We rewind large motors, and pulling the stator coils into shape is still two strong people and a wooden jig. I want an automatic coil spreading machine: one operator lays in a flat loop of insulated copper, and the machine pulls it into a diamond coil. Loops are 1,600 to 2,500 mm long over all, with a stack 15 mm wide and 40 mm high and 44 mm clear between the legs. From 2,000 mm up, the legs must open to 600 mm apart; the shortest loops need only 300. The legs must also turn up to 30 degrees to suit the slots. Reckon on 5 kN at each end arm. The insulation mustn't be nicked or crushed. Stack width varies by a couple of millimetres between jobs, and that should mean changing small pieces only.

Jobs get called up from memory, though a few hand settings are fine. The powered part of a cycle should take under a minute. The operator loads at 1.0 to 1.4 m above their feet, with hands inside the machine, so nothing may drop or let go if any supply fails. The bay has plenty of length, but only 3.3 m of depth including where the operator stands, and 3 m under the crane. Total mass is 7.5 t at most, without the cabinet and anything else that stands apart. We have 400 V three-phase and air at 6 bar. The controls people supply the cabinet, stop buttons and area scanner, so bring every line to one place at the back.

We'll build about two a year. We're a steel fabrication and machining shop with no foundry, the vises on the small mills take 150 mm, and a few fitters do all the assembly.

The designer's answer:

**Two legs, 44 mm apart, that have to part company**

The loop has two straight legs and two ends. To make a diamond I must grip each leg near both ends, move the legs apart, turn them to the slot angle, and let the ends come inward as the coil shortens. That makes four clamps and two end holders. Each clamp sees one end arm, 5 kN; each end holder sees two, at most 10 kN.

My first thought is four clamp stations on one bed. But a clamp that tilts under 5 kN needs a housing about 250 mm deep, and two of those can't stand beside legs whose middles are 84 mm apart. So I load the loop in an upright plane, one leg over the other. The lower leg is gripped from below by stations on the bed and drawn forward. The upper one is gripped from above by stations on a rear portal and drawn rearward.

The legs then lie 1,391 to 1,515 mm above the floor. A platform with its mat at 251 mm brings them to 1,140 to 1,264 mm above the operator's feet.

**Following the coil as it shortens**

For a 2,000 mm loop opened to 600 mm, with the clamps at their innermost, each end arm is 428 mm long and its end moves in by about 146 mm. I could drive that on a programmed path, but a small error would stretch copper or leave it slack. Instead each end column rides on a short slide with an air cylinder of bore 80. It pushes the column outward with π/4 × 80² × 0.6 = 3.0 kN and yields as the coil shortens. A spring-applied rail brake rated at 3.3 kN holds it when air fails. The stroke is 300 mm. The slide sits on a saddle with 700 mm of travel, which sets the loop length.

The nose that holds the loop's end must rise, and rock as the legs part. A motor there would fight the copper, so the pivot is free over ±30 degrees, and a spring brings it upright when empty. Its 60 mm axle of 42CrMo4 carries 10 kN at 384 mm: 3.84 kN m over 21,200 mm³ is 181 MPa. Fatigue at the shoulder's notch has still to be worked out. The nose head is 146 mm wide, which fits the vise.

Two nylon formers on each column press the end arms into their curve. An oil cylinder of bore 40 at 8 MPa feeds each pair with 10 kN, or 5 kN a pad. If the oil failed, that push would fall to nothing and the pads would go slack on their level rails. So a double pilot-operated check valve, the same as the lower jaws', hangs under the front edge of each former table and shuts both lines. Steel pipes lead from it up through the table to the cylinder, because a hose there could burst and let go after all. The pads' angles are set by hand and clamped with M16 screws.

**Driving mirrored halves**

Stored jobs rule out plain cylinders against stops for the positioned axes, so these get servos with absolute encoders, and the straight ones get ball screws. The coil is symmetrical. One motor therefore turns a right-hand and a left-hand screw joined at the middle, for the saddles, the lower stations and the upper stations. Separate motors would allow lopsided coils, but nobody has asked for those, and they would add three drives to keep in step. Each half screw is held at its outer end and grows inward: 2 m × 11.7 × 10⁻⁶ × 20 K is 0.47 mm, so 0.94 mm for both, inside the bellows coupling's 1.5 mm.

A 1.5 kW servo gives 34 N m after its 5:1 gearhead. On a 10 mm lead at 0.9 efficiency that is 19.2 kN, or 9.6 kN a half. These motors sit in line with their screws, since length is free.

Across the bed it isn't. A motor in line with the lower spreading screw would reach 1.0 m in front of the loop, where the operator stands. On the masts it would come close to the 3 m limit. Those screws are driven by toothed belts, with their motors tucked in behind the belts. A broken belt must not drop a mast, so each mast screw has its own brake of 5 N m. An estimated 135 kg asks for 135 × 9.81 × 0.01 × 0.9 / 2π = 1.9 N m.

**Turning a leg under load**

The lower leg's middle lies 216 mm from its tilt axis, so 5 kN asks for 1,080 N m. A 150:1 gearhead rated at 320 N m, followed by 20 and 70 teeth, gives about 1,100. That is a thin margin, but the gearhead's flange already comes within 13 mm of the bearing cap beside it. The tooth force is 1,100 / 0.105 = 10.5 kN. At module 3, 40 mm face and a form factor of 0.32, the root stress is 273 MPa, so gear and pinion are hardened and tempered 42CrMo4. The torque passes through pressed squares, which have no play. If one 32 mm square took it all, it would see 1.1 × 10⁶ / (0.208 × 32³) = 161 MPa.

**Gripping insulation**

Oil grips hard in little room, and pilot-operated check valves keep the jaws shut when pressure fails. The lower jaws have bore 50 and press with 15.7 kN through phenolic laminate, about 3.4 MPa on the leg. The upper jaws have bore 40 and press 10 kN down on the 15 mm edge, about 7.8 MPa. Most edges that the copper bends round have 6 mm radii, and most others that it crosses have 4 mm.

Each upper jaw has a finger that draws the leg back against the clamp. Its liner has a 25 degree ramp, which catches a leg lying up to 9 mm forward. The liner changes with the stack width, so it is laser sintered in PA12: an odd shape in tiny numbers, with no tooling.

**Frame and making**

At two a year and with no foundry, a cast bed loses to S235 tube and plate, laser cut, sawn and welded. Hollow girders under 20 mm decks also keep the mass down. Every weldment is stress relieved before its rail seats are ground and its bearing seats bored. The bed and beam rails are set against rows of 8 mm pins, so nobody has to plane a shoulder 4.3 m long. The clamp tables, 303 × 255 mm, outgrow the small vises, and the bed is 4.39 m long: which mill, grinder and furnace take them must be asked.

If only the two inner posts carry the upper stations, each takes 5 kN at 1,150 mm above its foot. A 150 × 200 × 8 section has 304,000 mm³, so 19 MPa. Deep webs tie the girders under the lower stations to the rear one and close this force within the bed.

Highly loaded shafts are turned from 42CrMo4, most jaws and clamp pieces are milled from C45, and covers are folded from DC01. Rails, screws, servos, cylinders and cable chains are bought.

**Assembly, lines and service**

The fitters level the bed on its 18 feet, bolt on the portal, then fit rails and long screws. Platform, trays and chains follow, then saddle, column, lower station and upper station, one half after the other, and the motor guard last. The 32 mm screws are built up on the bench with their nuts and supports. Eight cable chains lead to one rear plate with 17 motor sockets, 21 hose couplings, one signal socket and an earth socket. Guide blocks and ball nuts have their own grease nipples.

**Check against the brief**

- Loop length 1,600 to 2,500 mm: met; the saddles allow about 1,350 to 2,750. The lower jaws come no nearer than 956 mm over their outer ends, so a short coil can't have a shorter straight part. If the buyer needs one, the lower tilt motors, which nearly meet there, must move.
- Opening 600 mm, and 300 for short loops: met. A 1,600 mm loop leaves end arms of 228 mm to reach 150 mm sideways. At 600 mm and 30 degrees the upper spread uses 349 of its 400 mm.
- 30 degrees: met. The tilts turn further, but the upper lift runs out at about 35 degrees with a coil in place.
- 5 kN an arm: to be tested. The lower tilts' rating covers it with only 2 per cent in hand, before the clamp's own weight; its moment must be added at every angle before release, and a larger gearhead fitted if 20 N m don't cover it. The spreading screws could push 10.7 kN below and 11.9 kN above, which would overload an upright clamp, so their drives must be limited to 5 kN, or 1,080 N m at the lower tilt; that isn't in the model yet. Gear flank wear is to be tested, but the flanks see about 1,120 MPa, and this steel lasts at some 750: their life must be worked out first, or the teeth surface-hardened.
- Insulation: to be tested, first at the upper jaws. If they mark it, they need less oil pressure, and their liner's 1.5 mm tip a larger radius.
- Stack width: met to about 18 mm with a new liner, whose ramp gets shorter as the stack gets wider. The finger has room for 22, but the liner's screw seats run out first.
- Stored jobs: met, except for the formers, liners and nose pins.
- Cycle: about 32 s of motion for a 2,100 mm loop, of the 60 s allowed, added up from axis speeds; to be tested.
- Loading height: met, at 1,140 to 1,264 mm within 1.0 to 1.4 m.
- Nothing drops or lets go: provided for by brakes and check valves, at the former feeds too; to be tested on each axis.
- Depth 2.94 of 3.3 m with the rams fully back, height 2.64 of 3 m with the masts fully up: both met.
- Mass: 6.8 t by estimate against 7.5 t; not shown until it is weighed.
- Supplies and one connection place: met. The oil unit stands apart with the cabinet. For all six jaws to close together at 40 mm/s it gives 20 l/min; at 8 MPa that is 2.7 kW, so its motor has 4 kW. Its valves drain both lines in their middle position, so that the check valves can shut.

The stations share their room, so some axes have their full range only when others stand clear. The controller sees to that with interlocks. The saddles get their whole travel only with the masts up, and the lower and upper stations only with the saddles fully out, the lower ones also with the noses up. The tilts and the masts get theirs only with their clamps spread fully apart, and the former tables only with the noses up and shut and the formers fed fully in.

design.py (build123d, millimetres) builds the pieces and their assembly, and ends with product, the parts list, where each made piece names the folder of its shop programs. Its other words: bodies: what moves as one, the first standing still; joins: how the copies of a body hold; joints: a tree, each at 0 in the pose drawn; couples: gears, screws, belts and cables; springs: their two ends; cables: drawn only; order: each copy with the way it comes from, and how far; show: about six seconds of the product at work; yearly: how many are made in a year; spec: the ratings, loads, sizes and flows of such a product; drives: what moves each axis; tools: tool points with their payload. Part 1 of 7:

FILE: design.py
"""X runs along the bed, Y to the rear, and y = 0 is the plane in which the flat loop is loaded.
The stations are drawn for the right half, with +X outward; the left half is its mirror image."""
import functools
import math

from build123d import *


UP, DOWN, OUT, IN, BACK, FRONT = (0, 0, 1), (0, 0, -1), (1, 0, 0), (-1, 0, 0), (0, 1, 0), (0, -1, 0)


def pm(half, mid=0):
    return mid - half, mid + half


def row(count, pitch, mid=0):
    return [mid + (k - (count - 1) / 2) * pitch for k in range(count)]


def grid(us, vs):
    return [(u, v) for u in us for v in vs]


def polar(radius, angle, mid=(0, 0)):
    return mid[0] + radius * math.cos(math.radians(angle)), mid[1] + radius * math.sin(math.radians(angle))


def ring(count, d, start=45, mid=(0, 0)):
    return [polar(d / 2, start + 360 * k / count, mid) for k in range(count)]


def around(centres, pattern):
    return [(u + a, v + b) for u, v in centres for a, b in pattern]


def swapped(pattern):
    return [(v, u) for u, v in pattern]


# ---------------------------------------------------------------- materials and finishes
S235, C45, CRMO, DC01 = "mild steel S235", "steel C45", "alloy steel 42CrMo4", "steel DC01"
ALU, NYLON, LAMINATE = "aluminium 6061-T6", "PA6", "phenolic laminate"
CREAM, WHITE, YELLOW, BLUE, GREY = "#e2e4dc paint", "#eceef0 paint", "#f2b62a paint", "#1f55b0 paint", "#69727c paint"
DARK, BLACK, BRIGHT, STEEL, ZINC = "#46454b paint", "blackened steel", "nickel", "steel", "zinc steel"

# ---------------------------------------------------------------- fasteners (ISO 261, 273, 4762); cap screws are class 12.9, and all are set with thread-locker
PITCH = {3: 0.5, 4: 0.7, 5: 0.8, 6: 1, 8: 1.25, 10: 1.5, 12: 1.75, 16: 2, 20: 2.5, 24: 3}
CORE = {3: 2.5, 4: 3.3, 5: 4.2, 6: 5, 8: 6.8, 10: 8.5, 12: 10.2, 16: 14, 20: 17.5, 24: 21}
CLEAR = {3: 3.4, 4: 4.5, 5: 5.5, 6: 6.6, 8: 9, 10: 11, 12: 13.5, 16: 17.5}
HEAD = {3: 5.5, 4: 7, 5: 8.5, 6: 10, 8: 13, 10: 16, 12: 18, 16: 24}
SINK = {4: 8, 5: 10, 6: 11, 8: 15, 10: 18, 12: 20, 16: 26}
DOME = {4: (7.6, 2.2), 5: (9.5, 2.75), 6: (10.5, 3.3)}  # ISO 7380 head, across and high
RIVET_NUT_D, RIVET_NUT_L = {4: 6, 5: 7}, 11
LEAD_IN = 0.5
THICK, PLATE, THIN, SHEET = 25, 20, 12, 2  # stock plate and sheet

# ---------------------------------------------------------------- profile guides: HGR30 with HGW30, HGR25 with HGH25; each block and ball nut is greased at its own nipple
RAIL_W, RAIL_H, RAIL_PITCH, RAIL_M, RAIL_SEAT = {30: 28, 25: 23}, {30: 26, 25: 22}, {30: 80, 25: 60}, {30: 8, 25: 6}, {30: 14, 25: 13}
BLOCK_L, BLOCK_W, BLOCK_H, BLOCK_M = {30: 98, 25: 84}, {30: 90, 25: 48}, {30: 42, 25: 40}, {30: 10, 25: 6}
BLOCK_HOLES = {30: grid(pm(26), pm(36)), 25: grid(pm(17.5), pm(17.5))}  # along and across the rail
LONG_BLOCK_L, RAIL_BRAKE_L, NIPPLE_D, NIPPLE_L = 120, 109, 7, 8
RAIL_PIN_D, RAIL_PIN_L, RAIL_PIN_DEPTH, RAIL_PIN_PITCH = 8, 20, 16, 480  # a rail is set against a row of pins, which stand in for a planed shoulder
RAIL_PIN_SIDE = (RAIL_W[30] + RAIL_PIN_D) / 2
PAD_H = 40  # rail pads stand this high over the floor of a screw
STACK = PAD_H + BLOCK_H[30]

# ---------------------------------------------------------------- ball screws, along X from the shoulder at the driven end
LEAD = 10
SCREW_H, SUPPORT_SEAT = 48, 59  # BK25 and BF25: centre height, and the seats of their screws
BK_HOLES, BF_HOLES = grid((-37, -15), pm(42.5)), grid((20,), pm(42.5))
NUT_HOLES = {d: [polar(r, a) for a in (0, 45, 135, 180, 225, 315)] for d, r in ((32, 32.5), (25, 25.5))}  # DIN 69051
NUT_D, NUT_FLANGE = {32: 50, 25: 40}, 12
NUT_BLOCK_L, NUT_BLOCK_W, NUT_BLOCK_SEATS, NUT_BLOCK_DOWELS = 100, 100, grid(pm(25), pm(30)), grid([0], pm(32))
FLANGE_HOLES, FLANGE_PILOT, FREE_INSET = ring(4, 70), 57, 6  # FK20 and FF20
BUFFER_D, BUFFER_H, BUFFER_GAP = 20, 24, 0.5
STOP_L, STOP_H, STOP_SCREWS, STOP_BUFFERS = 28, 28, pm(18), grid(pm(38), [13])  # a bar under the screw, whose two buffers meet the nut block end on
COUPLING_AT, COUPLING_L, MOTOR_FACE = -72, 80, -182
BIG_HOLES, BIG_PILOT = grid(pm(58), pm(58)), 110  # 1.5 kW geared servo
SMALL_HOLES, SMALL_PILOT = ring(4, 76), 60  # 0.75 kW geared servo
WORM_HOLES, WORM_PILOT, WORM_OFFSET = grid(pm(48), pm(25)), 80, 63  # size 63 worm gearbox
TILT_HOLES, TILT_PILOT, TILT_FLANGE = ring(6, 130, 0), 110, 45
BELT_PITCH, BELT_W, BELT_T, PULLEY_W = 8, 20, 3.5, 28  # 8MGT, which carries twice what an HTD belt of its width does
BELT_SET, WASHER_T = 1, 1.6  # a motor shifts so far each way in its plate, to tension its belt
FK_FLANGE, FK_PILOT, FK_JOURNAL, FK_SHOULDER, FK_SEAT = 22, 30, 62, 8, 12  # FK20: its screw's shoulder stands inside the plate's face
PULLEY_AT = FK_SHOULDER - FK_JOURNAL - 2
PULLEY_MID, PULLEY_KEYS, PULLEY_KEY_L = PULLEY_AT - PULLEY_W / 2, {17: 5, 20: 6}, 20  # DIN 6885
SET_SCREW_L = 12  # it bears on the key, and ends below the roots of the pulley's teeth
SERVO_CASES = {"Big": (130, -130, 215, 28), "Small": (80, -135, 155, 8), "Worm": (80, 0, 140, 8), "Tilt": (80, -TILT_FLANGE, 155, 6)}  # frame, top, length, corner

# ---------------------------------------------------------------- tilt stage, shared by the four clamps
MODULE, GEAR_TEETH, PINION_TEETH, BACKLASH = 3, 70, 20, 0.1
GEAR_W, PINION_W, PINION_AT = 40, 44, 53
SPLINE_D, SPLINE_BORE, SPLINE_TEETH = 32, 29.5, 24  # DIN 5480 W32 x 1.25 x 24
TILT_CENTRES, TILT_RANGE = MODULE * (GEAR_TEETH + PINION_TEETH) / 2, (-60, 60)
MESH_R = MODULE * GEAR_TEETH / 2
TRUNNION_D, BEARING_D, BEARING_W, SPACER_W = 40, 68, 19, 15  # 32008X
TRUNNION_SEAT = TRUNNION_D + 0.015  # m5
CAP_T, CAP_HOLES = 10, ring(4, 84)
COLLAR_D, GEAR_SQUARE, CHEEK_SQUARE, SQUARE_R, SQUARE_GRIP = 56, 46, 32, 2, 0.04  # the trunnions drive through squares that are pressed in, so only the teeth have play: 0.1 degree

# ---------------------------------------------------------------- cylinders, valves and switches
JAW_STROKE, JAW_L, CYLINDER_HOLES = 50, 140, grid(pm(23), pm(23))  # bore 40
JAW_OPEN, GATE_OPEN = 55, 84  # the lower and nose jaws shut to 5 and the upper ones to 34, so the oil presses on the leg and not on a cylinder's cover
BLOCK_CYLINDER_HOLES, VALVE_HOLES = grid(pm(48), (-23, -86)), grid(pm(32), [0])
KEY_W, KEY_H, KEY_L, KEY_DEPTH, KEYWAY, KEY_AT = 12, 8, 70, 5, 3.3, -95  # DIN 6885, under the block cylinder
SWITCH_HOLES, SWITCH_END, SWITCH_H, SWITCH_GAP = grid(pm(8), [0]), 38, 18, 4
POINTER_L, POINTER_T, RULE_W, RULE_T, RULE_TICKS, LONG_RULE, SHORT_RULE = 62, 8, 13, 0.5, 50, 1700, 700  # red pointers over steel rules show where the slides stand
LEG_W, LEG_H, COIL_KG = 15, 40, 22  # the copper stack that the jaws are set up for
OIL_MPA = 8
BIG_TORQUE, SMALL_TORQUE, WORM_TORQUE, TILT_TORQUE = 34, 21, 19, 1100  # N m after the gearing and its losses

# ---------------------------------------------------------------- bed
BED_END, BED_DRIVE_END = 2160, -2230
BED_L, BED_MID = BED_END - BED_DRIVE_END, (BED_END + BED_DRIVE_END) / 2
CROSS_X, CROSS_Y, CROSS_Z, CROSS_W = row(6, 800), (-280, 1570), (40, 120), 140
FOOT_Y, FOOT_REACH = (-50, 700, 1400), 110
DECK_Y, DECK_Z = (-262, 198), 280
STEP_Y, STEP_Z = (200, 550), 390
STEP_GIRDERS, STEP_GIRDER_W = (STEP_Y[0] + 50, STEP_Y[1] - 60), 100
SADDLE_RAILS, LOWER_RAILS = (-200, 40), (240, 500)
SADDLE_Y, LOWER_Y = sum(SADDLE_RAILS) / 2, sum(LOWER_RAILS) / 2
BED_RAIL_L, BED_PAD_W, BED_SCREW_X = 4300, 50, 2068
CENTRE_GAP, CENTRE_STUB = 70, 59  # the long screws' threads end this far from the middle, and their stubs reach into the coupling's hubs
BED_SWITCHES, BEAM_SWITCHES = (-1000, -460, -160), (-985, -135)
BED_CLIPS, BEAM_CLIPS, RULE_X, RULE_Z = (-1500, -1250, -750), (-1700, -1480, -1260, -760, -520), 980, 30
GUARD_X, GUARD_TOP, GUARD_LOW, GUARD_SCREWS = (-2620, -2190), 625, 130, (-2220, -2200)
GUARD_ROOF = [(GUARD_X[1], 740), (-2300, 740), (GUARD_X[0], 540), (GUARD_X[0], GUARD_LOW)]

# ---------------------------------------------------------------- rear portal
REAR_GIRDER = 200
POST_X, POST_Y, POST_W, POST_D, POST_WALL = (-1925, -1145, 1145, 1925), 1100, 150, 200, 8
POST_PLATE, POST_HOLES = (260, 320), grid(pm(100), pm(135))
POST_Z = CROSS_Z[1] + REAR_GIRDER + THICK
BEAM_Y, BEAM_Z, BEAM_L, BEAM_D, BEAM_H, BEAM_WALL, BEAM_DECK = 1150, 1340, 4000, 300, 150, 8, 330
BEAM_TOP = BEAM_Z + BEAM_H + PLATE
BEAM_RAILS, BEAM_RAIL_L = pm(120, BEAM_Y), 3660
BEAM_SCREW_X = BEAM_L / 2 + MOTOR_FACE + PLATE
PANEL_X, PANEL_Z, PANEL_SCREWS = (1540, 1960), (920, 1310), (960, 1270)
REGULATOR_AT, MANIFOLD_AT, LUBRICATOR_AT = (1740, 1290), (1600, 1270), (1790, 1090)

# ---------------------------------------------------------------- trays, duct and cable chains
TRAY_T, TRAY_Y, TRAY_Z, TRAY_LIPS, TRAY_L = 3, (570, 950), 420, (50, 56), 1920
TRAY_SCREWS, TRAY_STAND_Y = (600, 770, 880), (TRAY_Y[0], 900)
COVER_W, COVER_TOP, COVER_SCREW, COVER_HOLE_Y = 580, 480, (265, 440), 1080
DUCT_W, DUCT_Y, DUCT_TOP, DUCT_NOTCH, DUCT_SCREWS = 280, (1430, 1570), 1310, 70, (540, 900, 1260)
EARTH_STUD, EARTH_SOCKET = (10, 1060), (100, 865)
SIGNAL_SOCKET, SOCKET_HOLES = (0, 960), grid(pm(65), pm(16))  # size 24 B bulkhead housing
SOCKET_M, SOCKET_PITCH, SOCKET_COLUMNS, SOCKET_ROW = 20, 1.5, (20, 60, 100), 45
# a coupling for each hose and a socket for each motor: the lowest row's height, and how many stand in the left and in the right half
SOCKETS = {kind: {side: [(side * SOCKET_COLUMNS[k % 3], low + SOCKET_ROW * (k // 3)) for k in range(count)] for side, count in zip((-1, 1), counts)}
           for kind, low, counts in (("hose", 540, (10, 11)), ("power", 730, (10, 7)))}
HIGH_TRAY_X, HIGH_TRAY_Z, HIGH_TRAY_LIPS = (150, 2000), 1222, (40, 120)
CHAIN_W, CHAIN_H, CHAIN_PITCH = 110, 52, 68
# each chain: its middle across, where the fixed run and the moving run start, the bend's centre, and the two runs' heights
CHAINS = {"Lower chain": (680, 300, 235, 1305, TRAY_Z + TRAY_T + CHAIN_H / 2, 599),
          "Column chain": (860, 300, 1820, 2505, TRAY_Z + TRAY_T + CHAIN_H / 2, 659),
          "Upper chain": (1500, 420, 700, 1370, HIGH_TRAY_Z + TRAY_T + CHAIN_H / 2, 1637),
          "Cross chain": (200, -170, -110, 330, 163, 358)}
CHAIN_END_T, CHAIN_END_SCREWS = 6, pm(30)
CHAIN_END_TOP = CHAIN_H / 2 + 0.5 + CHAIN_END_T  # over the middle of the moving run

# ---------------------------------------------------------------- platform
STAND_L, STAND_Y, STAND_H, STAND_TUBE, STAND_WALL = 2300, (-1000, -300), 240, 50, 3
STAND_LEGS = row(4, (STAND_L - STAND_TUBE) / 3)
TIE_W, TIE_T, TIE_SCREW_Y, PANEL_SCREW_Z = 30, 8, -289, 130  # the tie lies on the bed's cross members, and is screwed from above through the gap behind the platform
MAT_W, MAT_T, MAT_RIB, MAT_BORDER = 920, 8, 20, 90

# ---------------------------------------------------------------- saddle, from its middle on the bed's blocks
SADDLE_X, SADDLE_Z, SADDLE_L, SADDLE_DEPTH, SADDLE_TRAVEL = 1530, DECK_Z + STACK, 800, (-282, 130), (-500, 200)
SADDLE_BLOCKS, SADDLE_NUT = grid(row(3, 280), SADDLE_RAILS), -140
SADDLE_BAR_W, SADDLE_BAR_H = 30, 70
SADDLE_POINTER, SADDLE_DOG = (-SADDLE_L / 2, SADDLE_RAILS[0] - BED_PAD_W / 2 - 7, THICK / 2), (140, 88)
SADDLE_SWITCHES = [(-SADDLE_X - SADDLE_DOG[0] - x, SADDLE_DOG[1] + 22) for x in (SADDLE_TRAVEL[0] + 10, SADDLE_TRAVEL[1] - 10)]
SADDLE_TOP = THICK + SADDLE_BAR_H
SLIDE_RAILS = (SADDLE_DEPTH[0] + SADDLE_BAR_W / 2, SADDLE_DEPTH[1] - SADDLE_BAR_W / 2)
SLIDE_RAIL_L, SLIDE_STROKE = 780, 300
AIR_X, AIR_Z, AIR_HOLES, AIR_SENSOR_END = 30, 86, grid(pm(36), pm(36)), 385  # ISO 15552, bore 80

# ---------------------------------------------------------------- column base, from the middle of its underside
BASE_X, BASE_Z, BASE_L, BASE_DEPTH = 1750, SADDLE_Z + SADDLE_TOP + BLOCK_H[30], 380, (-318, 166)
BASE_BLOCKS = grid(pm(110), SLIDE_RAILS)
BASE_BOLTS, BASE_DOWELS = grid((-130, -90, 90, 130), pm(45)), grid(pm(110), [0])
LUG_X, LUG_Y, BASE_POINTER_X, BASE_BRAKE = 160, pm(30, SADDLE_Y), 170, (0, SLIDE_RAILS[1])

# ---------------------------------------------------------------- column, from its foot behind the front screw
COLUMN_X, COLUMN_Z, COLUMN_H, COLUMN_SPAN, COLUMN_HALF = 1780, BASE_Z + THICK, 1490, (-205, 180), 140
COLUMN_IN = COLUMN_HALF - PLATE
NOSE_WEB, OUTER_WEB = -83, 28
SHOULDER_Z = COLUMN_H + MOTOR_FACE + PLATE
LIFT_RAILS, LIFT_RAIL_L, LIFT_RAIL_Z, LIFT_SCREW_L, LIFT_TRAVEL = pm(122), 1470, 740, 1260, (-50, 650)
NOSE_RAILS, NOSE_RAIL_L, NOSE_RAIL_Z, NOSE_SCREW_L, NOSE_TRAVEL = pm(70), 740, 960, 740, (-150, 250)
LIFT_AXIS, NOSE_AXIS = (0, -COLUMN_HALF - SCREW_H), (NOSE_WEB - SCREW_H, 0)
TOP_SCREWS, TOP_CABLE_WAY = grid((-170, 130), pm(COLUMN_HALF - PLATE / 2)), (110, 0)
HOOD_X, HOOD_Y, HOOD_Z = (-210, 185), (-315, 180), (1477, 1996)
HOOD_SCREW_Z, HOOD_SCREWS, HOOD_SIDE_SCREWS, HOOD_NOTCHES = COLUMN_H + PLATE / 2, pm(145, sum(HOOD_X) / 2), (-265, 150), (-215, 100)
TYPE_PLATE, TYPE_PLATE_Z = (386, 94), (1900,)
MAKER_PLATE, MAKER_PLATE_Z = (286, 124), (1880, 1744)
SIDE_DUCT_X, SIDE_DUCT_Z, SIDE_DUCT_SCREWS = (158, 240), (660, 1475), grid([168], row(4, 250, 1067.5))
DUCT_SWITCH, NOSE_SWITCH_Z = (212, 1090), 1220
BOX_SIZE, BOX_AT, BOX_SCREWS, BOX_LID_SCREWS = (200, 94, 44), (-38, 710), grid([0], pm(37)), grid(pm(92), pm(39))
BOARD_SIZE, BOARD_T, BOARD_HOLES, BOARD_Z, BOX_WAY = (100, 56), 2, grid(pm(45), pm(23)), 10, (-80, 0)
TRUNK_X, SENSOR_X, SENSOR_Y = -43, row(3, 22, 0.5), 21  # the middles of the board's terminals
CHAIN_ARM_W, CHAIN_ARM_WALL, CHAIN_ARM_HOLES = 60, 3, grid(pm(45), pm(25))
CHAIN_ARM_AT = (100, CHAINS["Column chain"][5] + CHAIN_END_TOP + CHAIN_ARM_W / 2 - COLUMN_Z)

# ---------------------------------------------------------------- former table, from the middle of its blocks
TABLE_Z = 216
TABLE_BLOCKS = grid(LIFT_RAILS, pm(78))
CARRIAGE_Y = -COLUMN_HALF - STACK
CARRIAGE_OUTLINE = [(195, -140), (195, 120), (-337, 120), (-337, -12), (-214, -140)]
TABLE_UNDER, TABLE_TOP, TABLE_FRONT, TABLE_NECK, TABLE_REAR, TABLE_INNER = 120, 140, -315, -215, 200, -535
TABLE_OUTLINE = [(215, TABLE_FRONT), (215, CARRIAGE_Y - 2), (TABLE_NECK, CARRIAGE_Y - 2, 10), (TABLE_NECK, TABLE_REAR), (-615, TABLE_REAR), (-615, 30), (TABLE_INNER, 30, 10), (TABLE_INNER, -225), (-445, -225, 10), (-355, TABLE_FRONT)]
RIB_Z, RIB_X = 15, (-520, -236)
FEED_RAILS, FEED_RAIL_L, FEED_RAIL_X, FEED_STROKE = pm(140), 320, -375, 120
FEED_BLOCKS, FEED_PINS = grid((-366, -266), FEED_RAILS), around(grid(pm(100, FEED_RAIL_X), FEED_RAILS), grid([0], pm(RAIL_PIN_SIDE)))
FEED_Z = TABLE_TOP + BLOCK_H[30]
FEED_AXIS, FEED_FACE, FEED_EAR = (-262, FEED_Z + THICK / 2), -290, -400
FEED_OUTLINE = [(-224, -190), (-224, 190), (-670, 190), (-670, -205), (-645, -230), (-466, -230, 12), (-460, -285), (FEED_EAR, -285), (FEED_EAR, -190, 8)]
FEED_BRACKET_L, FEED_BRACKET_TOP, FEED_BRACKET_BOLTS = 60, 228, pm(37, FEED_AXIS[0])
FEED_COVER_X = (FEED_FACE + 2, 148)
FEED_COVER_SCREWS = row(3, 200, sum(FEED_COVER_X) / 2)
SCALE_X, SCALE_L, SCALE_EYE = sum(FEED_COVER_X) / 2, 358, -445
FEED_PORTS = [(-41, 0, -21), (-41, 0, -FEED_STROKE - 92)]  # banjo fittings, from the cylinder's face
FEED_VALVE, FEED_PIPE_WAY, FEED_PIPE_WAY_D = (0, -283), (70, -283), 40  # the check valve hangs under the table, and its two pipes rise through one hole, wide enough for their nuts
FLAG_X, FLAG_T, FLAG_TOP, FLAG_SCREWS = 215, 8, 245, grid((-295, -245), [TABLE_UNDER + PLATE / 2])
FORMER_POSTS, FORMER_BOLTS = ((-600, -160), (-610, 105)), grid(pm(35), pm(18))  # they rise on both sides of the nose
FORMER_FOOT, FORMER_PIVOT, FORMER_CHEEK, FORMER_FOOT_SCREWS = (120, 70, 76), 148, 30, grid(pm(22), [40])
FORMER_LOCK, FORMER_SWING, FORMER_HEAD_T, FORMER_SEAT, FORMER_PAD_SCREWS = 50, 30, 36, 72, grid(pm(47), [0])
FORMER_SETTINGS = {-1: (28, -8), 1: (-4, -16)}  # degrees outward, front and rear, in each half

# ---------------------------------------------------------------- nose holder, from its axis on the face of its slide
NOSE_X, NOSE_Z = NOSE_WEB - STACK - THICK, 911
NOSE_BLOCKS, NOSE_SWING, NOSE_DOG, NOSE_POINTER = grid(NOSE_RAILS, pm(110)), 30, (82, 138), (-55, 135)
HUB_D, HUB_L, HUB_FLANGE, HUB_HOLES, HUB_BEARINGS = 140, 105, 18, ring(6, 158, 30), (-94, -16)
AXLE_D, AXLE_SHOULDER, NOSE_BEARING_D, NOSE_BEARING_W, HUB_WAIST = 60, 70, 95, 23, 85  # 32012X
HUB_STOPS, HUB_NIPPLE_X = [polar(60, -90 + a) for a in pm(NOSE_SWING + 11.6)], sum(HUB_BEARINGS) / 2
AXLE_FACE, AXLE_HEAD, AXLE_HOLES = -127, 106, ring(8, 86, 22.5)
# a tension spring behind the body pulls the empty nose upright: 500 N at 80 from the axis, 1 N m a degree
SPRING_X, SPRING_EYE, SPRING_WIRE, SPRING_D, SPRING_COILS, SPRING_FREE, SPRING_FITTED = -145, 30, 4.5, 30, 16, 118, 150
SPRING_ARM_T, SPRING_ARM_Y, SPRING_ARM_SCREWS = 15, (90, 118), (97, 111)
STOP_PIN_L, STOP_PIN_X, STOP_PIN_ROOT, HUB_STOP_DEPTH = 50, AXLE_FACE + 10, AXLE_HEAD / 2 - 22, 32
PIVOT_SWITCH, SWITCH_ARM_H = (STOP_PIN_X, SWITCH_H / 2, -STOP_PIN_ROOT - STOP_PIN_L - SWITCH_GAP - SWITCH_END), 28  # it sees the axle's stop pin while the nose stands upright; the hub is out of its range
SWITCH_ARM_SCREWS = grid([PIVOT_SWITCH[1] + THIN / 2], pm(7, PIVOT_SWITCH[2]))
NOSE_BODY_END, NOSE_BODY_HALF, NOSE_HEAD_SCREWS = -345, (50, 60), grid((-34, -6), pm(24))
NOSE_STEP, NOSE_TIP, NOSE_REAR, NOSE_PIN_X = -410, -510, 42, -478
NOSE_HALF = 73  # the head fits the vise
NOSE_ROD_X, PILLAR_D, PILLAR_L, BUSH_D, BUSH_L = -378, 25, 170, 32, 40  # the cylinder pulls between the two pillars, as near the coil as they stand
NOSE_GUIDES = grid([NOSE_ROD_X], pm(48))
CHEEK_Y, CHEEK_SCREWS = -NOSE_BODY_HALF[0] - JAW_STROKE - 2, grid((-498, -436), (-60, 60)) + [(-436, 0)]

# ---------------------------------------------------------------- lower station, from its middle on the bed's blocks
LOWER_X, LOWER_Z, LOWER_TRAVEL, SPREAD_TRAVEL = 295, STEP_Z + STACK, (-20, 800), (-400, 20)
LOWER_BLOCKS, LOWER_BOLTS = grid((-55, 178), LOWER_RAILS), grid(pm(30), (252, 320, 420, 488))
LOWER_PLATE_X, LOWER_PLATE_Y, LOWER_DOG = (-115, 230), (170, 552), (-105, 186)
ARM_IN, ARM_FRONT, ARM_END, ARM_REAR, ARM_TOP, ARM_HIGH = 50, -595, 215, 560, 238, 380
ARM_SEAT_END = 200  # of the ground rail seat, which a relief follows
ARM_OUTLINE = [(ARM_REAR, THICK), (ARM_REAR, 360), (330, 360), (294, ARM_TOP - 3), (ARM_SEAT_END, ARM_TOP - 3), (ARM_SEAT_END, ARM_TOP), (ARM_FRONT, ARM_TOP), (ARM_FRONT, 155), (-400, 155, 50), (170, THICK)]
ARM_RAIL_L, ARM_RAIL_Y, ARM_SCREW_Z, ARM_BELT_CENTRES, ARM_BUFFER_Z = 770, -190, 323, 248, 362
ARM_RAILS = pm(ARM_IN + THICK / 2)
ARM_SWITCH, SHELF_Y, SHELF_SCREWS, ARM_CHAIN_Z = (SPREAD_TRAVEL[1] + 10, 190), (-100, 200), grid((-70, 170), [175]), 185
BELT_COVER_W, BELT_COVER_Z, BELT_COVER_D = 164, (36, 390), 98
BELT_COVER_SCREWS, BELT_COVER_TOP_SCREWS = (110, 330), pm(60)
CROSS_BLOCKS, CROSS_HALF, UPRIGHT_T, UPRIGHT_W, UPRIGHT_H = grid(ARM_RAILS, pm(100)), 170, 40, 124, 125
SIDE_DOG_X = -ARM_IN - THICK - SWITCH_H / 2
CROSS_Z0 = ARM_TOP + BLOCK_H[25]
UPRIGHT_BOLTS, UPRIGHT_TOP_BOLTS = (grid(pm(x), pm(CROSS_HALF - UPRIGHT_T / 2)) for x in (44, 25))
CROSS_TOP = CROSS_Z0 + PLATE + UPRIGHT_H + PLATE
TILT_X, TILT_H, TAKER_SCREWS = 15, 280, (40, 90)  # the tilt axis, over the top plate
HOUSING_IN, HOUSING_R, HOUSING_SEAM, HOUSING_BOLTS = 42.5, 123, -40, grid(pm(62), pm(140))
HOUSING_OUT = HOUSING_IN + THICK
HOUSING_SWITCH, LOWER_GEAR_X = (-100, -63), 7.5
LOWER_CHEEK_X = HOUSING_OUT + CAP_T + 2
CLAMP_Z, CLAMP_T, CLAMP_X, CLAMP_Y, CLAMP_BOLTS = 161, 35, (-113, 190), (-200, 55), grid(pm(LOWER_CHEEK_X + THICK / 2), (-70, -15))
CLAMP_TOP = CLAMP_Z + CLAMP_T
JAW_X, JAW_W, JAW_H, JAW_T, JAW_BOLTS, JAW_BOLT_Y = 122, 132, 58, 30, row(3, 50), 36
LINER_T, LINER_SCREWS, JAW_CYLINDER_Y, JAW_DOWELS = 8, grid(pm(25), [0]), -92, pm(25)
COIL_RADIUS, COIL_EDGE = 6, 4  # radii of the edges that the leg bends round, and of those that an end arm crosses
CLAMP_VALVE, LEG_REST_X, LEG_REST_SCREWS = (-30, -130), -99, (20, 43)

# ---------------------------------------------------------------- upper station, from its middle on the beam's blocks
UPPER_X, UPPER_Z, UPPER_TRAVEL, RAM_TRAVEL = 510, BEAM_TOP + STACK, (-250, 580), (-20, 400)
UPPER_PLATE_X, UPPER_PLATE_HALF, UPPER_NUT, UPPER_DOG_X = (-125, 240), 265, 20, -115
UPPER_BLOCKS, UPPER_POINTERS = grid((-60, 178), BEAM_RAILS), pm(120 + BED_PAD_W / 2 + 7, BEAM_Y)
CABLE_SHELF_W, CABLE_SHELF_LIP, CABLE_SHELF_SCREWS = 130, 60, grid(row(3, 180, BEAM_Y), [THICK / 2 - 2])
RISER_H, RISER_Y = 40, pm(220, BEAM_Y)
RAM_RAILS, RAM_RAIL_L, RAM_Y, RAM_W = pm(50), 950, (455, 1440), 150
RAM_Z = THICK + RISER_H + BLOCK_H[25]
RAM_SCREW_X, UPPER_ARM_X, UPPER_ARM_SCREWS = 130, 222, pm(200, BEAM_Y)
CONDUIT_ARM, CONDUIT_X, CONDUIT_D, RAM_SWITCH = (520, 190), 165, 44, (620, 160)
# the belt drives of ram and mast, along X from the inside of the drive plate, the motor toward +Z
DRIVE_SPAN, DRIVE_CENTRES, DRIVE_HALF, DRIVE_Z, DRIVE_BUFFER = 520, 144, 80, (-59, 191), -45
POST_L, POST_REACH, POST_SCREWS, BRAKE_D, BRAKE_L = 50, 74, pm(18), 87, 38
MAST_TRAVEL = (-160, 260)  # a tilt of 30 degrees asks for 130 downward, to bring the legs to their radii
RAM_POST, MAST_POST = (POST_L - travel[0] for travel in (RAM_TRAVEL, MAST_TRAVEL))
CAP_H, CAP_LAP, CAP_SCREWS = 92, 14, pm(62)
# mast and upper clamp, from the tilt axis
MAST_Y, MAST_Z, MAST_IN, MAST_FRONT, MAST_REAR, MAST_H, MAST_WEB, MAST_LUG = 140, 1635, 55, 25, 250, 645, 135, 55
MAST_OUT = MAST_IN + THICK
MAST_RAILS, MAST_RAIL_L, MAST_BLOCKS = pm(MAST_IN + THICK / 2), 700, (262, 440)
MAST_HEAD_Y = MAST_REAR + BLOCK_H[25]
MAST_COVER_Z, MAST_COVER_SCREWS, MAST_WINDOW, MAST_SWITCH = 344, grid(MAST_RAILS, (380, 600)), 480, (205, 485)
MAST_DOG_Z = MAST_SWITCH[1] + MAST_TRAVEL[0] + 10
GEAR_GUARD_Y, GEAR_GUARD_TOP, GEAR_GUARD_SLOT, GEAR_FLOOR_END = 50, 120, GEAR_W + 6, 170
UPPER_PINION_ANGLE = 4 * 360 / GEAR_TEETH
UPPER_PINION = polar(TILT_CENTRES, UPPER_PINION_ANGLE)
GATE_BACK, GATE_HALF, GATE_TOP, GATE_LOW, GATE_FOOT, GATE_DEPTH, GATE_FRONT_T = -112, 68, 40, -86, -160, 40, 15
GATE_FACE = GATE_BACK - PLATE
GATE_CHEEK_BOLTS, GATE_SCREWS, GATE_LIP_SCREWS, GATE_PAD_SCREWS = grid(pm(30), (-50, 15)), grid(pm(58), (-70, 0)), row(3, 45), pm(20, -118)
GATE_LINER_T, GATE_SLOT, GATE_RAMP, GATE_RAMP_ANGLE, GATE_LIP = 5, LEG_W + 1, 8, 25, 25  # the liner is changed with the width of the leg, up to 22
GATE_AXIS, GATE_FINGER, GATE_JAW_FACE = GATE_FACE - GATE_DEPTH / 2, GATE_FACE - 26, GATE_FOOT + GATE_OPEN + GATE_LINER_T
GATE_FINGER_L, GATE_LINER_SCREWS = 38, grid(pm(25), [GATE_JAW_FACE - 13])
NOSE_PIN_D = MAST_Z + GATE_FOOT - (LOWER_Z + CROSS_TOP + TILT_H + CLAMP_TOP + LEG_H)  # the gap between the loop's legs, as the clamps take them
LOOP_RISE = MAST_Z + GATE_FOOT - NOSE_PIN_D / 2 - COLUMN_Z - NOSE_Z  # the nose lift that brings the pin to the middle of that gap
# along each chain, where the arm of its carriage is screwed to its moving end
CHAIN_DRIVERS = {"Lower chain": LOWER_X, "Column chain": COLUMN_X + CHAIN_ARM_AT[0], "Upper chain": UPPER_X + UPPER_ARM_X, "Cross chain": -sum(TAKER_SCREWS) / 2}
GATE_TOP_SCREWS = grid(pm(46), [GATE_BACK - PLATE / 2]) + grid(pm(58), [GATE_AXIS])


# ================================================================ features
PIECES, MAKERS, HOLES = {}, {}, {}
pending = []


def piece(name, **entry):
    """Lists a piece under its name, builds it once, and keeps its hole table."""
    def register(function):
        @functools.cache
        @functools.wraps(function)
        def make():
            pending.append([])
            shape = function()
            HOLES[name] = pending.pop()
            threads = [{"male": h["kind"] == "stud", "d": h["d"], "pitch": h.get("pitch") or PITCH[h["d"]], "from": list(h["at"]), "to": list(h["at"] - h["way"] * h["depth"])}
                       for h in HOLES[name] if h["kind"] in ("tap", "stud")]
            if threads and ("grams" in entry or any(t["male"] for t in threads)):
                entry["threads"] = threads
            return shape
        make.piece, PIECES[name], MAKERS[name] = name, entry, make
        return make
    return register


def made(name, material, finish):
    return piece(name, folder=name.lower().replace(" ", "_"), material=material, finish=finish)


def bought(name, what, grams, finish=STEEL, **more):
    return piece(name, bought=what, grams=grams, finish=finish, **more)


def on_x(x, pattern):
    return [(x, u, v) for u, v in pattern]


def on_y(y, pattern):
    return [(u, y, v) for u, v in pattern]


def on_z(z, pattern):
    return [(u, v, z) for u, v in pattern]


def facing(point, way, x_dir=None):
    """A place at the point whose Z looks that way."""
    return Plane(point, x_dir=x_dir or (BACK if abs(Vector(way).X) > 0.9 else OUT), z_dir=way).location


def slab(x, y, z, mode=Mode.ADD):
    with Locations((min(x), min(y), min(z))):
        Box(max(x) - min(x), max(y) - min(y), max(z) - min(z), align=(Align.MIN,) * 3, mode=mode)


def boss(points, way, d, length, mode=Mode.ADD):
    with Locations(*[facing(p, way) for p in points]):
        Cylinder(d / 2, length, align=(Align.CENTER, Align.CENTER, Align.MIN), mode=mode)


def outline(points, plane=Plane.XY, rounds=0):
    """A sketch through corner points; a third number rounds that corner."""
    with BuildSketch() as sketch:
        Polygon(*[p[:2] for p in points], align=None)
        for p in points:
            if radius := p[2] if len(p) > 2 else rounds:
                fillet(sketch.vertices().sort_by_distance((*p[:2], 0))[0], radius)
    return plane * sketch.sketch


def side_view(x):
    return Plane.YZ.offset(x)


def front_view(y):
    return Plane.XZ.offset(-y)


def top_view(z):
    return Plane.XY.offset(z)


def turned(profile, axis=Axis.Z):
    """Revolves (diameter, place along the axis) points."""
    plane = Plane((0, 0, 0), x_dir=BACK, z_dir=DOWN) if axis == Axis.X else Plane.XZ
    revolve(outline([(d / 2, z) for d, z in profile], plane), axis)


@functools.cache
def cutter(*steps):
    """The room that a stepped hole takes: (diameter, depth) points from its mouth."""
    with BuildPart() as tool:
        turned([(0, 0), *[(d, -z) for d, z in steps], *([(0, -steps[-1][1])] if steps[-1][0] else [])])
    return tool.part


def hole(points, way, steps, **table):
    with Locations(*[facing(p, way) for p in points]):
        add(cutter(*steps), mode=Mode.SUBTRACT)
    pending[-1] += [dict(table, at=Vector(p), way=Vector(way)) for p in points]


def drilled(points, way, d, depth):
    hole(points, way, [(d, 0), (d, depth)], kind="drill", d=d, depth=depth, through=True)


def clear(points, way, m, depth):
    drilled(points, way, CLEAR[m], depth)


def sunk(points, way, m, depth, seat=None):
    """Counterbored for a cap screw."""
    seat = seat or m + 1
    hole(points, way, [(SINK[m], 0), (SINK[m], seat), (CLEAR[m], seat), (CLEAR[m], depth)], kind="drill", d=CLEAR[m], depth=depth, through=True, sink=SINK[m], seat=seat)


def threaded(points, way, m, depth, pitch=None):
    """Tapped right through."""
    hole(points, way, [(m, 0), (m, depth)], kind="tap", d=m, depth=depth, through=True, pitch=pitch)


def tapped(points, way, m, depth=None):
    """Tapped blind, and drilled three pitches deeper."""
    depth = depth or 2.5 * m
    drill = depth + 3 * PITCH[m]
    hole(points, way, [(m, 0), (m, depth), (CORE[m], depth), (CORE[m], drill), (0, drill + 0.3 * CORE[m])], kind="tap", d=m, depth=depth, through=False, drill=drill)


def bored(points, way, d, depth, through=True):
    """An H7 seat with a lead-in at each mouth."""
    end = [(d, depth - LEAD_IN), (d + 2 * LEAD_IN, depth)] if through else [(d, depth)]
    hole(points, way, [(d + 2 * LEAD_IN, 0), (d, LEAD_IN), *end], kind="bore", d=d, depth=depth, through=through)


def dowelled(points, way, d, depth):
    """Reamed blind, and drilled a little deeper."""
    hole(points, way, [(d + 2 * LEAD_IN, 0), (d, LEAD_IN), (d, depth + 2), (0, depth + 2 + 0.3 * d)], kind="bore", d=d, depth=depth, through=False, drill=depth + 2)


def rivet_holes(points, way, m, depth):
    """For rivet nuts, in sheet too thin for a thread."""
    drilled(points, way, RIVET_NUT_D[m], depth)


def square_hole(plane, across, depth):
    """Bored, then broached; it runs from the plane against its normal."""
    bored([plane.origin], plane.z_dir, across, depth)
    with BuildSketch(plane) as square:
        RectangleRounded(across, across, SQUARE_R)
    extrude(square.sketch, depth, dir=-plane.z_dir, mode=Mode.SUBTRACT)


def stud(point, way, m, length, pitch=None):
    """Notes an outside thread that runs that way from the point."""
    pending[-1].append(dict(kind="stud", at=Vector(point), way=-Vector(way), d=m, depth=length, pitch=pitch))


def tube(plane, width, height, wall, length):
    """A hollow section to EN 10219, from the plane along its normal."""
    with BuildSketch(plane) as section:
        RectangleRounded(width, height, 2 * wall)
        RectangleRounded(width - 2 * wall, height - 2 * wall, wall, mode=Mode.SUBTRACT)
    extrude(section.sketch, length, dir=plane.z_dir)


def folded(points, plane, length, t=SHEET):
    """Sheet bent along a line of its outside corners, with an inside radius of one thickness; the metal lies left of the line."""
    ways = [(Vector(b) - Vector(a)).normalized() for a, b in zip(points, points[1:])]
    lefts = [Vector(-w.Y, w.X) * t for w in ways]
    shifts = [lefts[0], *((a + b) / (1 + a.dot(b) / t ** 2) for a, b in zip(lefts, lefts[1:])), lefts[-1]]
    turns = [0, *(math.copysign(1, a.cross(b).Z) for a, b in zip(ways, ways[1:])), 0]
    outer = [(*p, t * (1.5 + k / 2) * abs(k)) for p, k in zip(points, turns)]
    inner = [(p[0] + s.X, p[1] + s.Y, t * (1.5 - k / 2) * abs(k)) for p, s, k in zip(points, shifts, turns)]
    extrude(outline(outer + inner[::-1], plane), length, dir=plane.z_dir)


def other_hand(make):
    """The mirror image of a piece across X, with its hole table."""
    shape = mirror(make(), Plane.YZ)
    pending[-1] += [dict(h, at=flipped(h["at"]), way=flipped(h["way"])) for h in HOLES[make.piece]]
    return shape


def flipped(vector, axis=0):
    return Vector(*[-v if k == axis else v for k, v in enumerate(vector)])


def rail_holes(size, length, mid=0):
    return row(int((length - 20) // RAIL_PITCH[size]) + 1, RAIL_PITCH[size], mid)


def block_holes(size, centres, along=0):
    return around(centres, swapped(BLOCK_HOLES[size]) if along else BLOCK_HOLES[size])


# ================================================================ standard fasteners
@functools.cache
def make_screw(m, length):
    """ISO 4762."""
    with BuildPart() as p:
        turned([(0, -length), (m - 1.2, -length), (m, 0.6 - length), (m, 0), (HEAD[m], 0), (HEAD[m], 0.9 * m), (HEAD[m] - 0.2 * m, m), (0, m)])
        with BuildSketch(top_view(m)):
            RegularPolygon(0.4 * m, 6, major_radius=False)
        extrude(amount=-0.55 * m, mode=Mode.SUBTRACT)
    return p.part


@functools.cache
def make_button(m, length):
    """ISO 7380."""
    d, h = DOME[m]
    with BuildPart() as p:
        turned([(0, -length), (m - 1.2, -length), (m, 0.6 - length), (m, 0), (d, 0), (d, 0.15 * h), (0.9 * d, 0.4 * h), (0.42 * d, h), (0, h)])
    return p.part


def hexagon(z, across, height):
    with BuildSketch(top_view(z)) as sketch:
        RegularPolygon(across / 2, 6, major_radius=False)
    extrude(sketch.sketch, height, dir=UP)


def dowel(length):
    with BuildPart() as p:
        turned([(0, 0), (9.6, 0), (12, 1.2), (12, length - 1.2), (9.6, length), (0, length)])
    return p.part


@piece("Dowel", bought="ISO2338 12x40")
def make_dowel():
    return dowel(40)


@piece("Nut M8", bought="ISO4032 M8")
def make_nut_m8():
    with BuildPart() as p:
        hexagon(0, 13, 6.8)
        boss([(0, 0, 0)], UP, 8, 6.8, Mode.SUBTRACT)
    return p.part


def washer(bore, d, t):
    with BuildPart() as p:
        turned([(bore, 0), (d, 0), (d, t), (bore, t)])
    return p.part


@piece("Washer M6", bought="ISO7089 M6")
def make_washer_m6():
    return washer(6.4, 12, WASHER_T)


@piece("Washer M8", bought="ISO7089 M8")
def make_washer_m8():
    return washer(8.4, 16, WASHER_T)


@bought("Spring washer", "conical spring washer DIN 6796 for M16", 30, BLACK)
def make_spring_washer():
    return washer(17, 39, 4)


def rivet_nut(m):
    with BuildPart() as p:  # flush in its sheet, without the bulge that setting raises
        boss([(0, 0, 0)], DOWN, RIVET_NUT_D[m], RIVET_NUT_L)
        clear([(0, 0, 0)], UP, m, 4)
        threaded([(0, 0, -4)], UP, m, RIVET_NUT_L - 4)
    return p.part


@bought("Rivet nut M4", "steel blind rivet nut M4, thin head", 1, ZINC)
def make_rivet_nut_m4():
    return rivet_nut(4)


@bought("Rivet nut M5", "steel blind rivet nut M5, thin head", 2, ZINC)
def make_rivet_nut_m5():
    return rivet_nut(5)


def grommet(d, length):
    with BuildPart() as p:
        turned([(d - 4, -length), (d, -length), (d, 0), (d + 5, 0), (d + 5, 2), (d - 4, 2)])
    return p.part


@bought("Box grommet", "push-in cable grommet for a 25 hole", 2, "black rubber", material="rubber NBR")
def make_box_grommet():
    return grommet(25, 5)


@bought("Top grommet", "push-in cable grommet for a 50 hole", 9, "black rubber", material="rubber NBR")
def make_top_grommet():
    return grommet(50, PLATE)


@bought("Earth lug", "ring terminal M8 for the 16 mm2 earth wire", 10, ZINC, material="copper")
def make_earth_lug():
    with BuildPart() as p:
        boss([(0, 0, 0)], UP, 16, 2)
        slab((0, 14), pm(4), (0, 2))
        boss([(12, 0, 5)], OUT, 9, 18)
        clear([(0, 0, 2)], UP, 8, 2)
    return p.part


@bought("Earth washer", "serrated lock washer DIN 6798 A for M8, which bites through to bare steel", 1, ZINC)
def make_earth_washer():
    return washer(8.4, 15, 1)


# ================================================================ profile guides, along X on the rail's foot
def rail_section(size, play=0):
    w, h = RAIL_W[size] / 2 + play, RAIL_H[size] + play
    half = [(w, 0), (w, 7), (w - 3.5, 10), (w - 3.5, 13), (w, 16), (w, h - 2), (w - 2, h)]
    return half + [(-y, z) for y, z in reversed(half)]


def rail(size, length):
    with BuildPart() as p:
        extrude(outline(rail_section(size), side_view(-length / 2)), length, dir=OUT)
        sunk(on_z(RAIL_H[size], grid(rail_holes(size, length), [0])), UP, RAIL_M[size], RAIL_H[size], RAIL_H[size] - RAIL_SEAT[size])
    return p.part


def guide_rail(name, size, length):
    return bought(name, f"profile guide rail HGR{size}R x {length}", round(length * {30: 4.47, 25: 3.21}[size]))


def flanged_block(length, nipple=True):
    """Its nipple looks toward +X."""
    with BuildPart() as p:
        slab(pm(length / 2), pm(30), (6, 40))
        extrude(outline([(-30, 6), (30, 6), (45, 26), (45, BLOCK_H[30]), (-45, BLOCK_H[30]), (-45, 26)], side_view(14 - length / 2)), length - 28, dir=OUT)
        extrude(outline(rail_section(30, 0.05), side_view(-length / 2)), length, dir=OUT, mode=Mode.SUBTRACT)
        if nipple:
            boss([(length / 2, 0, 33)], OUT, NIPPLE_D, NIPPLE_L)
        threaded(on_z(BLOCK_H[30], BLOCK_HOLES[30]), UP, BLOCK_M[30], 30)
    return p.part


@bought("Block 30", "linear guide block HGW30CC with wipers and grease nipple", 1090, BLACK)
def make_block_30():
    return flanged_block(BLOCK_L[30])


@bought("Long block 30", "linear guide block HGW30HC with wipers and grease nipple", 1440, BLACK)
def make_long_block_30():
    return flanged_block(LONG_BLOCK_L)


@bought("Rail brake", "spring-applied rail brake for a size 30 guide, holds 3.3 kN, released by air at 0.55 MPa", 2100, BLACK)
def make_rail_brake():
    return flanged_block(RAIL_BRAKE_L, nipple=False)


@piece("Rail pin", bought="ISO2338 8x20")
def make_rail_pin():
    with BuildPart() as p:
        turned([(0, 0), (6.4, 0), (RAIL_PIN_D, 0.8), (RAIL_PIN_D, RAIL_PIN_L - 0.8), (6.4, RAIL_PIN_L), (0, RAIL_PIN_L)])
    return p.part


@bought("Block 25", "linear guide block HGH25CA with wipers and grease nipple", 510, BLACK)
def make_block_25():
    with BuildPart() as p:
        slab(pm(BLOCK_L[25] / 2), pm(23), (5.5, 36))
        slab(pm(29), pm(BLOCK_W[25] / 2), (5.5, BLOCK_H[25]))
        extrude(outline(rail_section(25, 0.05), side_view(-50)), 100, dir=OUT, mode=Mode.SUBTRACT)
        boss([(BLOCK_L[25] / 2, 0, 29)], OUT, NIPPLE_D, NIPPLE_L)
        tapped(on_z(BLOCK_H[25], BLOCK_HOLES[25]), UP, BLOCK_M[25], 8)
    return p.part


# ================================================================ ball screws, along X from the shoulder at the driven end
SCREW_32, SCREW_32_LH, SCREW_25 = (f"ball screw {size} C5, {hand}-hand, with wiped flange nut, grease nipple and machined ends" for size, hand in (("32 x 10", "right"), ("32 x 10", "left"), ("25 x 10", "right")))
BK25, BF25 = "screw support BK25 with a pair of 7205 angular-contact bearings and locknut", "screw support BF25 with a 6205-2RS bearing"
FK20, FF20 = "screw support FK20 with a pair of 7204 angular-contact bearings and locknut", "screw support FF20 with a 6204-2RS bearing"


def pulley_key(shaft, at, mode=Mode.ADD, turn=0):
    """A round-ended key, or its seat, in a shaft that takes a pulley; it stands two out."""
    size = PULLEY_KEYS[shaft]
    with BuildSketch(front_view(shaft / 2 + 2 - size)) as slot:
        with Locations(polar(at, turn)):
            SlotOverall(PULLEY_KEY_L, size, rotation=turn)
    extrude(slot.sketch, size, dir=BACK, mode=mode)


def ball_screw(d, length, stub=0):
    journal, shoulder, seat, drive, end = (25, 0, 70, 20, 105) if d == 32 else (20, FK_SHOULDER, FK_JOURNAL - FK_SHOULDER, 17, PULLEY_W - PULLEY_AT + 2)
    far = [(journal, length), (journal, length + journal + 11), (drive, length + journal + 11), (drive, length + stub - 1), (drive - 2, length + stub), (0, length + stub)] if stub else \
          [(journal, length), (journal, length + journal + 4), (journal - 2, length + journal + 5), (0, length + journal + 5)]
    with BuildPart() as p:
        turned([(0, -end), (drive - 2, -end), (drive, 1 - end), (drive, -seat), (journal, -seat), (journal, shoulder), (d, shoulder), (d, length), *far], Axis.X)
        stud((-seat, 0, 0), OUT, journal, 18, 1.5 if d == 32 else 1)
        if d == 25:
            pulley_key(drive, PULLEY_MID, Mode.SUBTRACT)
    return p.part


def ball_nut(d):
    """Its flange bears on x = 0; the body runs toward +X."""
    flange, flats, length, m = (80, 62, 78, 8) if d == 32 else (62, 48, 58, 6)
    with BuildPart() as p:
        turned([(d + 0.1, -NUT_FLANGE), (flange, -NUT_FLANGE), (flange, 0), (NUT_D[d] - 0.04, 0), (NUT_D[d] - 0.04, length - 1), (NUT_D[d] - 2, length), (d + 0.1, length)], Axis.X)
        slab(pm(length), pm(flange), pm(flats / 2), Mode.INTERSECT)
        boss([(-NUT_FLANGE / 2, flange / 2 - 1, 0)], BACK, NIPPLE_D, NIPPLE_L)
        clear(on_x(-NUT_FLANGE, NUT_HOLES[d]), IN, m, NUT_FLANGE)
    return p.part


@bought("Ball nut 32", SCREW_32, 950)
def make_ball_nut_32():
    return ball_nut(32)


@bought("Ball nut 32 LH", SCREW_32_LH, 950)
def make_ball_nut_32_lh():
    return ball_nut(32)


@bought("Ball nut 25", SCREW_25, 480)
def make_ball_nut_25():
    return ball_nut(25)


def support(x, holes):
    with BuildPart() as p:
        extrude(outline([(-53, -SCREW_H), (53, -SCREW_H), (53, 22), (32, 22), (32, 32), (-32, 32), (-32, 22), (-53, 22)], side_view(x[0])), x[1] - x[0], dir=OUT)
        boss([(x[0], 0, 0)], OUT, 40.06, x[1] - x[0], Mode.SUBTRACT)
        boss([(x[0] + 5, 0, 0)], OUT, 52.06, x[1] - x[0] - 10, Mode.SUBTRACT)
        sunk(on_z(22, holes), UP, 10, 22 + SCREW_H, 22 + SCREW_H - SUPPORT_SEAT)
    return p.part


@bought("Fixed support 25", BK25, 1900, BLACK)
def make_fixed_support_25():
    return support((-47, -5), BK_HOLES)


@bought("Fixed bearing 25", BK25, 330)
def make_fixed_bearing_25():
    with BuildPart() as p:
        turned([(25, -52), (36, -52), (36, -41.97), (52, -41.97), (52, -10.03), (32, -10.03), (32, 0), (25, 0)], Axis.X)
    return p.part


@bought("Free support 25", BF25, 1350, BLACK)
def make_free_support_25():
    return support((5, 35), BF_HOLES)


@bought("Free bearing 25", BF25, 130)
def make_free_bearing_25():
    with BuildPart() as p:
        turned([(25, 0), (32, 0), (32, 11), (52, 11), (52, 29), (25, 29)], Axis.X)
    return p.part


def locknut(m, pitch, d, length):
    with BuildPart() as p:
        boss([(0, 0, 0)], UP, d, length)
        with PolarLocations(d / 2, 4):
            Box(4, 5, 2 * length, mode=Mode.SUBTRACT)
        threaded([(0, 0, length)], UP, m, length, pitch)
    return p.part


@bought("Locknut 25", "precision locknut M25 x 1.5", 70, BLACK)
def make_locknut_25():
    return locknut(25, 1.5, 40, 15)


@bought("Locknut 20", "precision locknut M20 x 1", 40, BLACK)
def make_locknut_20():
    return locknut(20, 1, 33, 12)

def flange_support(flange, pilot, room, seat):
    """Its flange stands on z = 0 and its pilot runs down into the plate; room: the span of its bearings."""
    with BuildPart() as p:
        boss([(0, 0, 0)], UP, 85, flange)
        slab(pm(34), pm(34), (0, flange), Mode.INTERSECT)
        boss([(0, 0, 0)], DOWN, FLANGE_PILOT - 0.04, pilot)
        boss([(0, 0, -pilot)], UP, 34.06, pilot + flange, Mode.SUBTRACT)
        boss([(0, 0, room[0])], UP, 47.06, room[1] - room[0], Mode.SUBTRACT)
        sunk(on_z(flange, FLANGE_HOLES), UP, 6, flange, flange - seat)
    return p.part


@bought("Fixed support 20", FK20, 850, BLACK)
def make_fixed_support_20():
    return flange_support(FK_FLANGE, FK_PILOT, (-18.03, 10.03), FK_SEAT)


@bought("Fixed bearing 20", FK20, 280)
def make_fixed_bearing_20():
    with BuildPart() as p:
        turned([(20, -PLATE - FK_SHOULDER), (30, -PLATE - FK_SHOULDER), (30, -18), (47, -18), (47, 10), (30, 10), (30, FK_FLANGE - 1), (20, FK_FLANGE - 1)])
    return p.part


@bought("Free support 20", FF20, 290, BLACK)
def make_free_support_20():
    return flange_support(12, 10, (-7, 9), 6)


@bought("Free bearing 20", FF20, 110)
def make_free_bearing_20():
    with BuildPart() as p:
        turned([(20, -14), (25, -14), (25, -6), (47, -6), (47, 8), (20, 8)])
    return p.part


JAW_COUPLING = "backlash-free jaw coupling 65 x 80 with clamp hubs, bores 20 and 32"


def coupling_hub(bore, x):
    with BuildPart() as p:
        turned([(bore, x[0]), (63, x[0]), (65, x[0] + 1), (65, x[1] - 1), (63, x[1]), (bore, x[1])], Axis.X)
    return p.part


@bought("Screw hub", JAW_COUPLING, 260, "aluminium")
def make_screw_hub():
    return coupling_hub(20, (-35, 0))


@bought("Spider", JAW_COUPLING, 30, "#e0c840 plastic")
def make_spider():
    return coupling_hub(27, (-45, -35))


@bought("Motor hub", JAW_COUPLING, 220, "aluminium")
def make_motor_hub():
    return coupling_hub(32, (-COUPLING_L, -45))


@bought("Centre coupling", "backlash-free metal bellows coupling 56 x 66, 60 N m, 1.5 mm end float, clamp hubs with bores 20", 480, BLACK)
def make_centre_coupling():
    """Each half screw is held along its axis at its outer end only, and grows into the bellows."""
    half = [(20, 11), (20, 33), (54, 33), (56, 32), (56, 11), (46, 11), (46, 8), (54, 8), (54, 5), (46, 5), (46, 1.5), (54, 1.5)]
    with BuildPart() as p:
        turned([(42, 11), *half, *[(d, -x) for d, x in half[::-1]], (42, -11)], Axis.X)
    return p.part


@bought("Stop buffer", "polyurethane end stop 20 x 24 with M8 stud", 18, "#d8d2b8 plastic")
def make_stop_buffer():
    with BuildPart() as p:
        turned([(0, -12), (8, -12), (8, 0), (BUFFER_D, 0), (BUFFER_D, BUFFER_H - 1), (BUFFER_D - 2, BUFFER_H), (0, BUFFER_H)])
        stud((0, 0, 0), DOWN, 8, 12)
    return p.part


# ================================================================ timing belts, in the frame of their screw
def pulley_d(teeth):
    return teeth * BELT_PITCH / math.pi - 1.37


def pulley(teeth, bore):
    d, near, far = pulley_d(teeth), PULLEY_AT, PULLEY_AT - PULLEY_W
    with BuildPart() as p:  # its teeth are drawn at their tips
        turned([(bore, far), (d + 7, far), (d + 7, far + 3), (d, far + 3), (d, near - 3), (d + 7, near - 3), (d + 7, near), (bore, near)], Axis.X)
        slab((far, near), (0, bore / 2 + 2), pm(PULLEY_KEYS[bore] / 2), Mode.SUBTRACT)
        threaded([(PULLEY_MID, d / 2, 0)], BACK, 6, (d - bore) / 2 - 2)
    return p.part


@bought("Key 5", "parallel key DIN 6885 A 5 x 5 x 20", 4)
def make_key_5():
    with BuildPart() as p:
        pulley_key(17, PULLEY_MID)
    return p.part


@bought("Key 6", "parallel key DIN 6885 A 6 x 6 x 20", 5)
def make_key_6():
    with BuildPart() as p:
        pulley_key(20, PULLEY_MID)
    return p.part


@piece("Set screw", bought=f"ISO4026 M6x{SET_SCREW_L}", finish=BLACK)
def make_set_screw():
    with BuildPart() as p:
        turned([(0, -SET_SCREW_L), (4, -SET_SCREW_L), (6, 1 - SET_SCREW_L), (6, 0), (0, 0)])
    return p.part


@bought("Motor pulley", "timing pulley P24-8MGT-20 with keyway and set screw, bore 20", 450, BLACK)
def make_motor_pulley():
    return pulley(24, 20)


@bought("Screw pulley 24", "timing pulley P24-8MGT-20 with keyway and set screw, bore 17", 470, BLACK)
def make_screw_pulley_24():
    return pulley(24, 17)


@bought("Screw pulley 32", "timing pulley P32-8MGT-20 with keyway and set screw, bore 17", 880, BLACK)
def make_screw_pulley_32():
    return pulley(32, 17)


def belt(teeth, reach):
    """Round a screw pulley of so many teeth, and the motor's at z = reach."""
    def loop(more):
        big, small, far = pulley_d(teeth) / 2 + more, pulley_d(24) / 2 + more, (0, reach)
        lean = math.degrees(math.asin((big - small) / reach))
        with BuildSketch() as face:
            with BuildLine():
                ThreePointArc(polar(big, lean), (0, -math.copysign(big, reach)), polar(big, 180 - lean))
                Line(polar(big, 180 - lean), polar(small, 180 - lean, far))
                ThreePointArc(polar(small, 180 - lean, far), (0, reach + math.copysign(small, reach)), polar(small, lean, far))
                Line(polar(small, lean, far), polar(big, lean))
            make_face()
        return side_view(PULLEY_AT - (PULLEY_W + BELT_W) / 2) * face.sketch
    with BuildPart() as p:
        extrude(loop(BELT_T), BELT_W, dir=OUT)
        extrude(loop(0.02), BELT_W, dir=OUT, mode=Mode.SUBTRACT)
    return p.part


@bought("Long belt", "high-torque timing belt 720-8MGT-20", 85, "black rubber", material="rubber CR")
def make_long_belt():
    return belt(32, -ARM_BELT_CENTRES)


@bought("Short belt", "high-torque timing belt 480-8MGT-20", 56, "black rubber", material="rubber CR")
def make_short_belt():
    return belt(24, DRIVE_CENTRES)
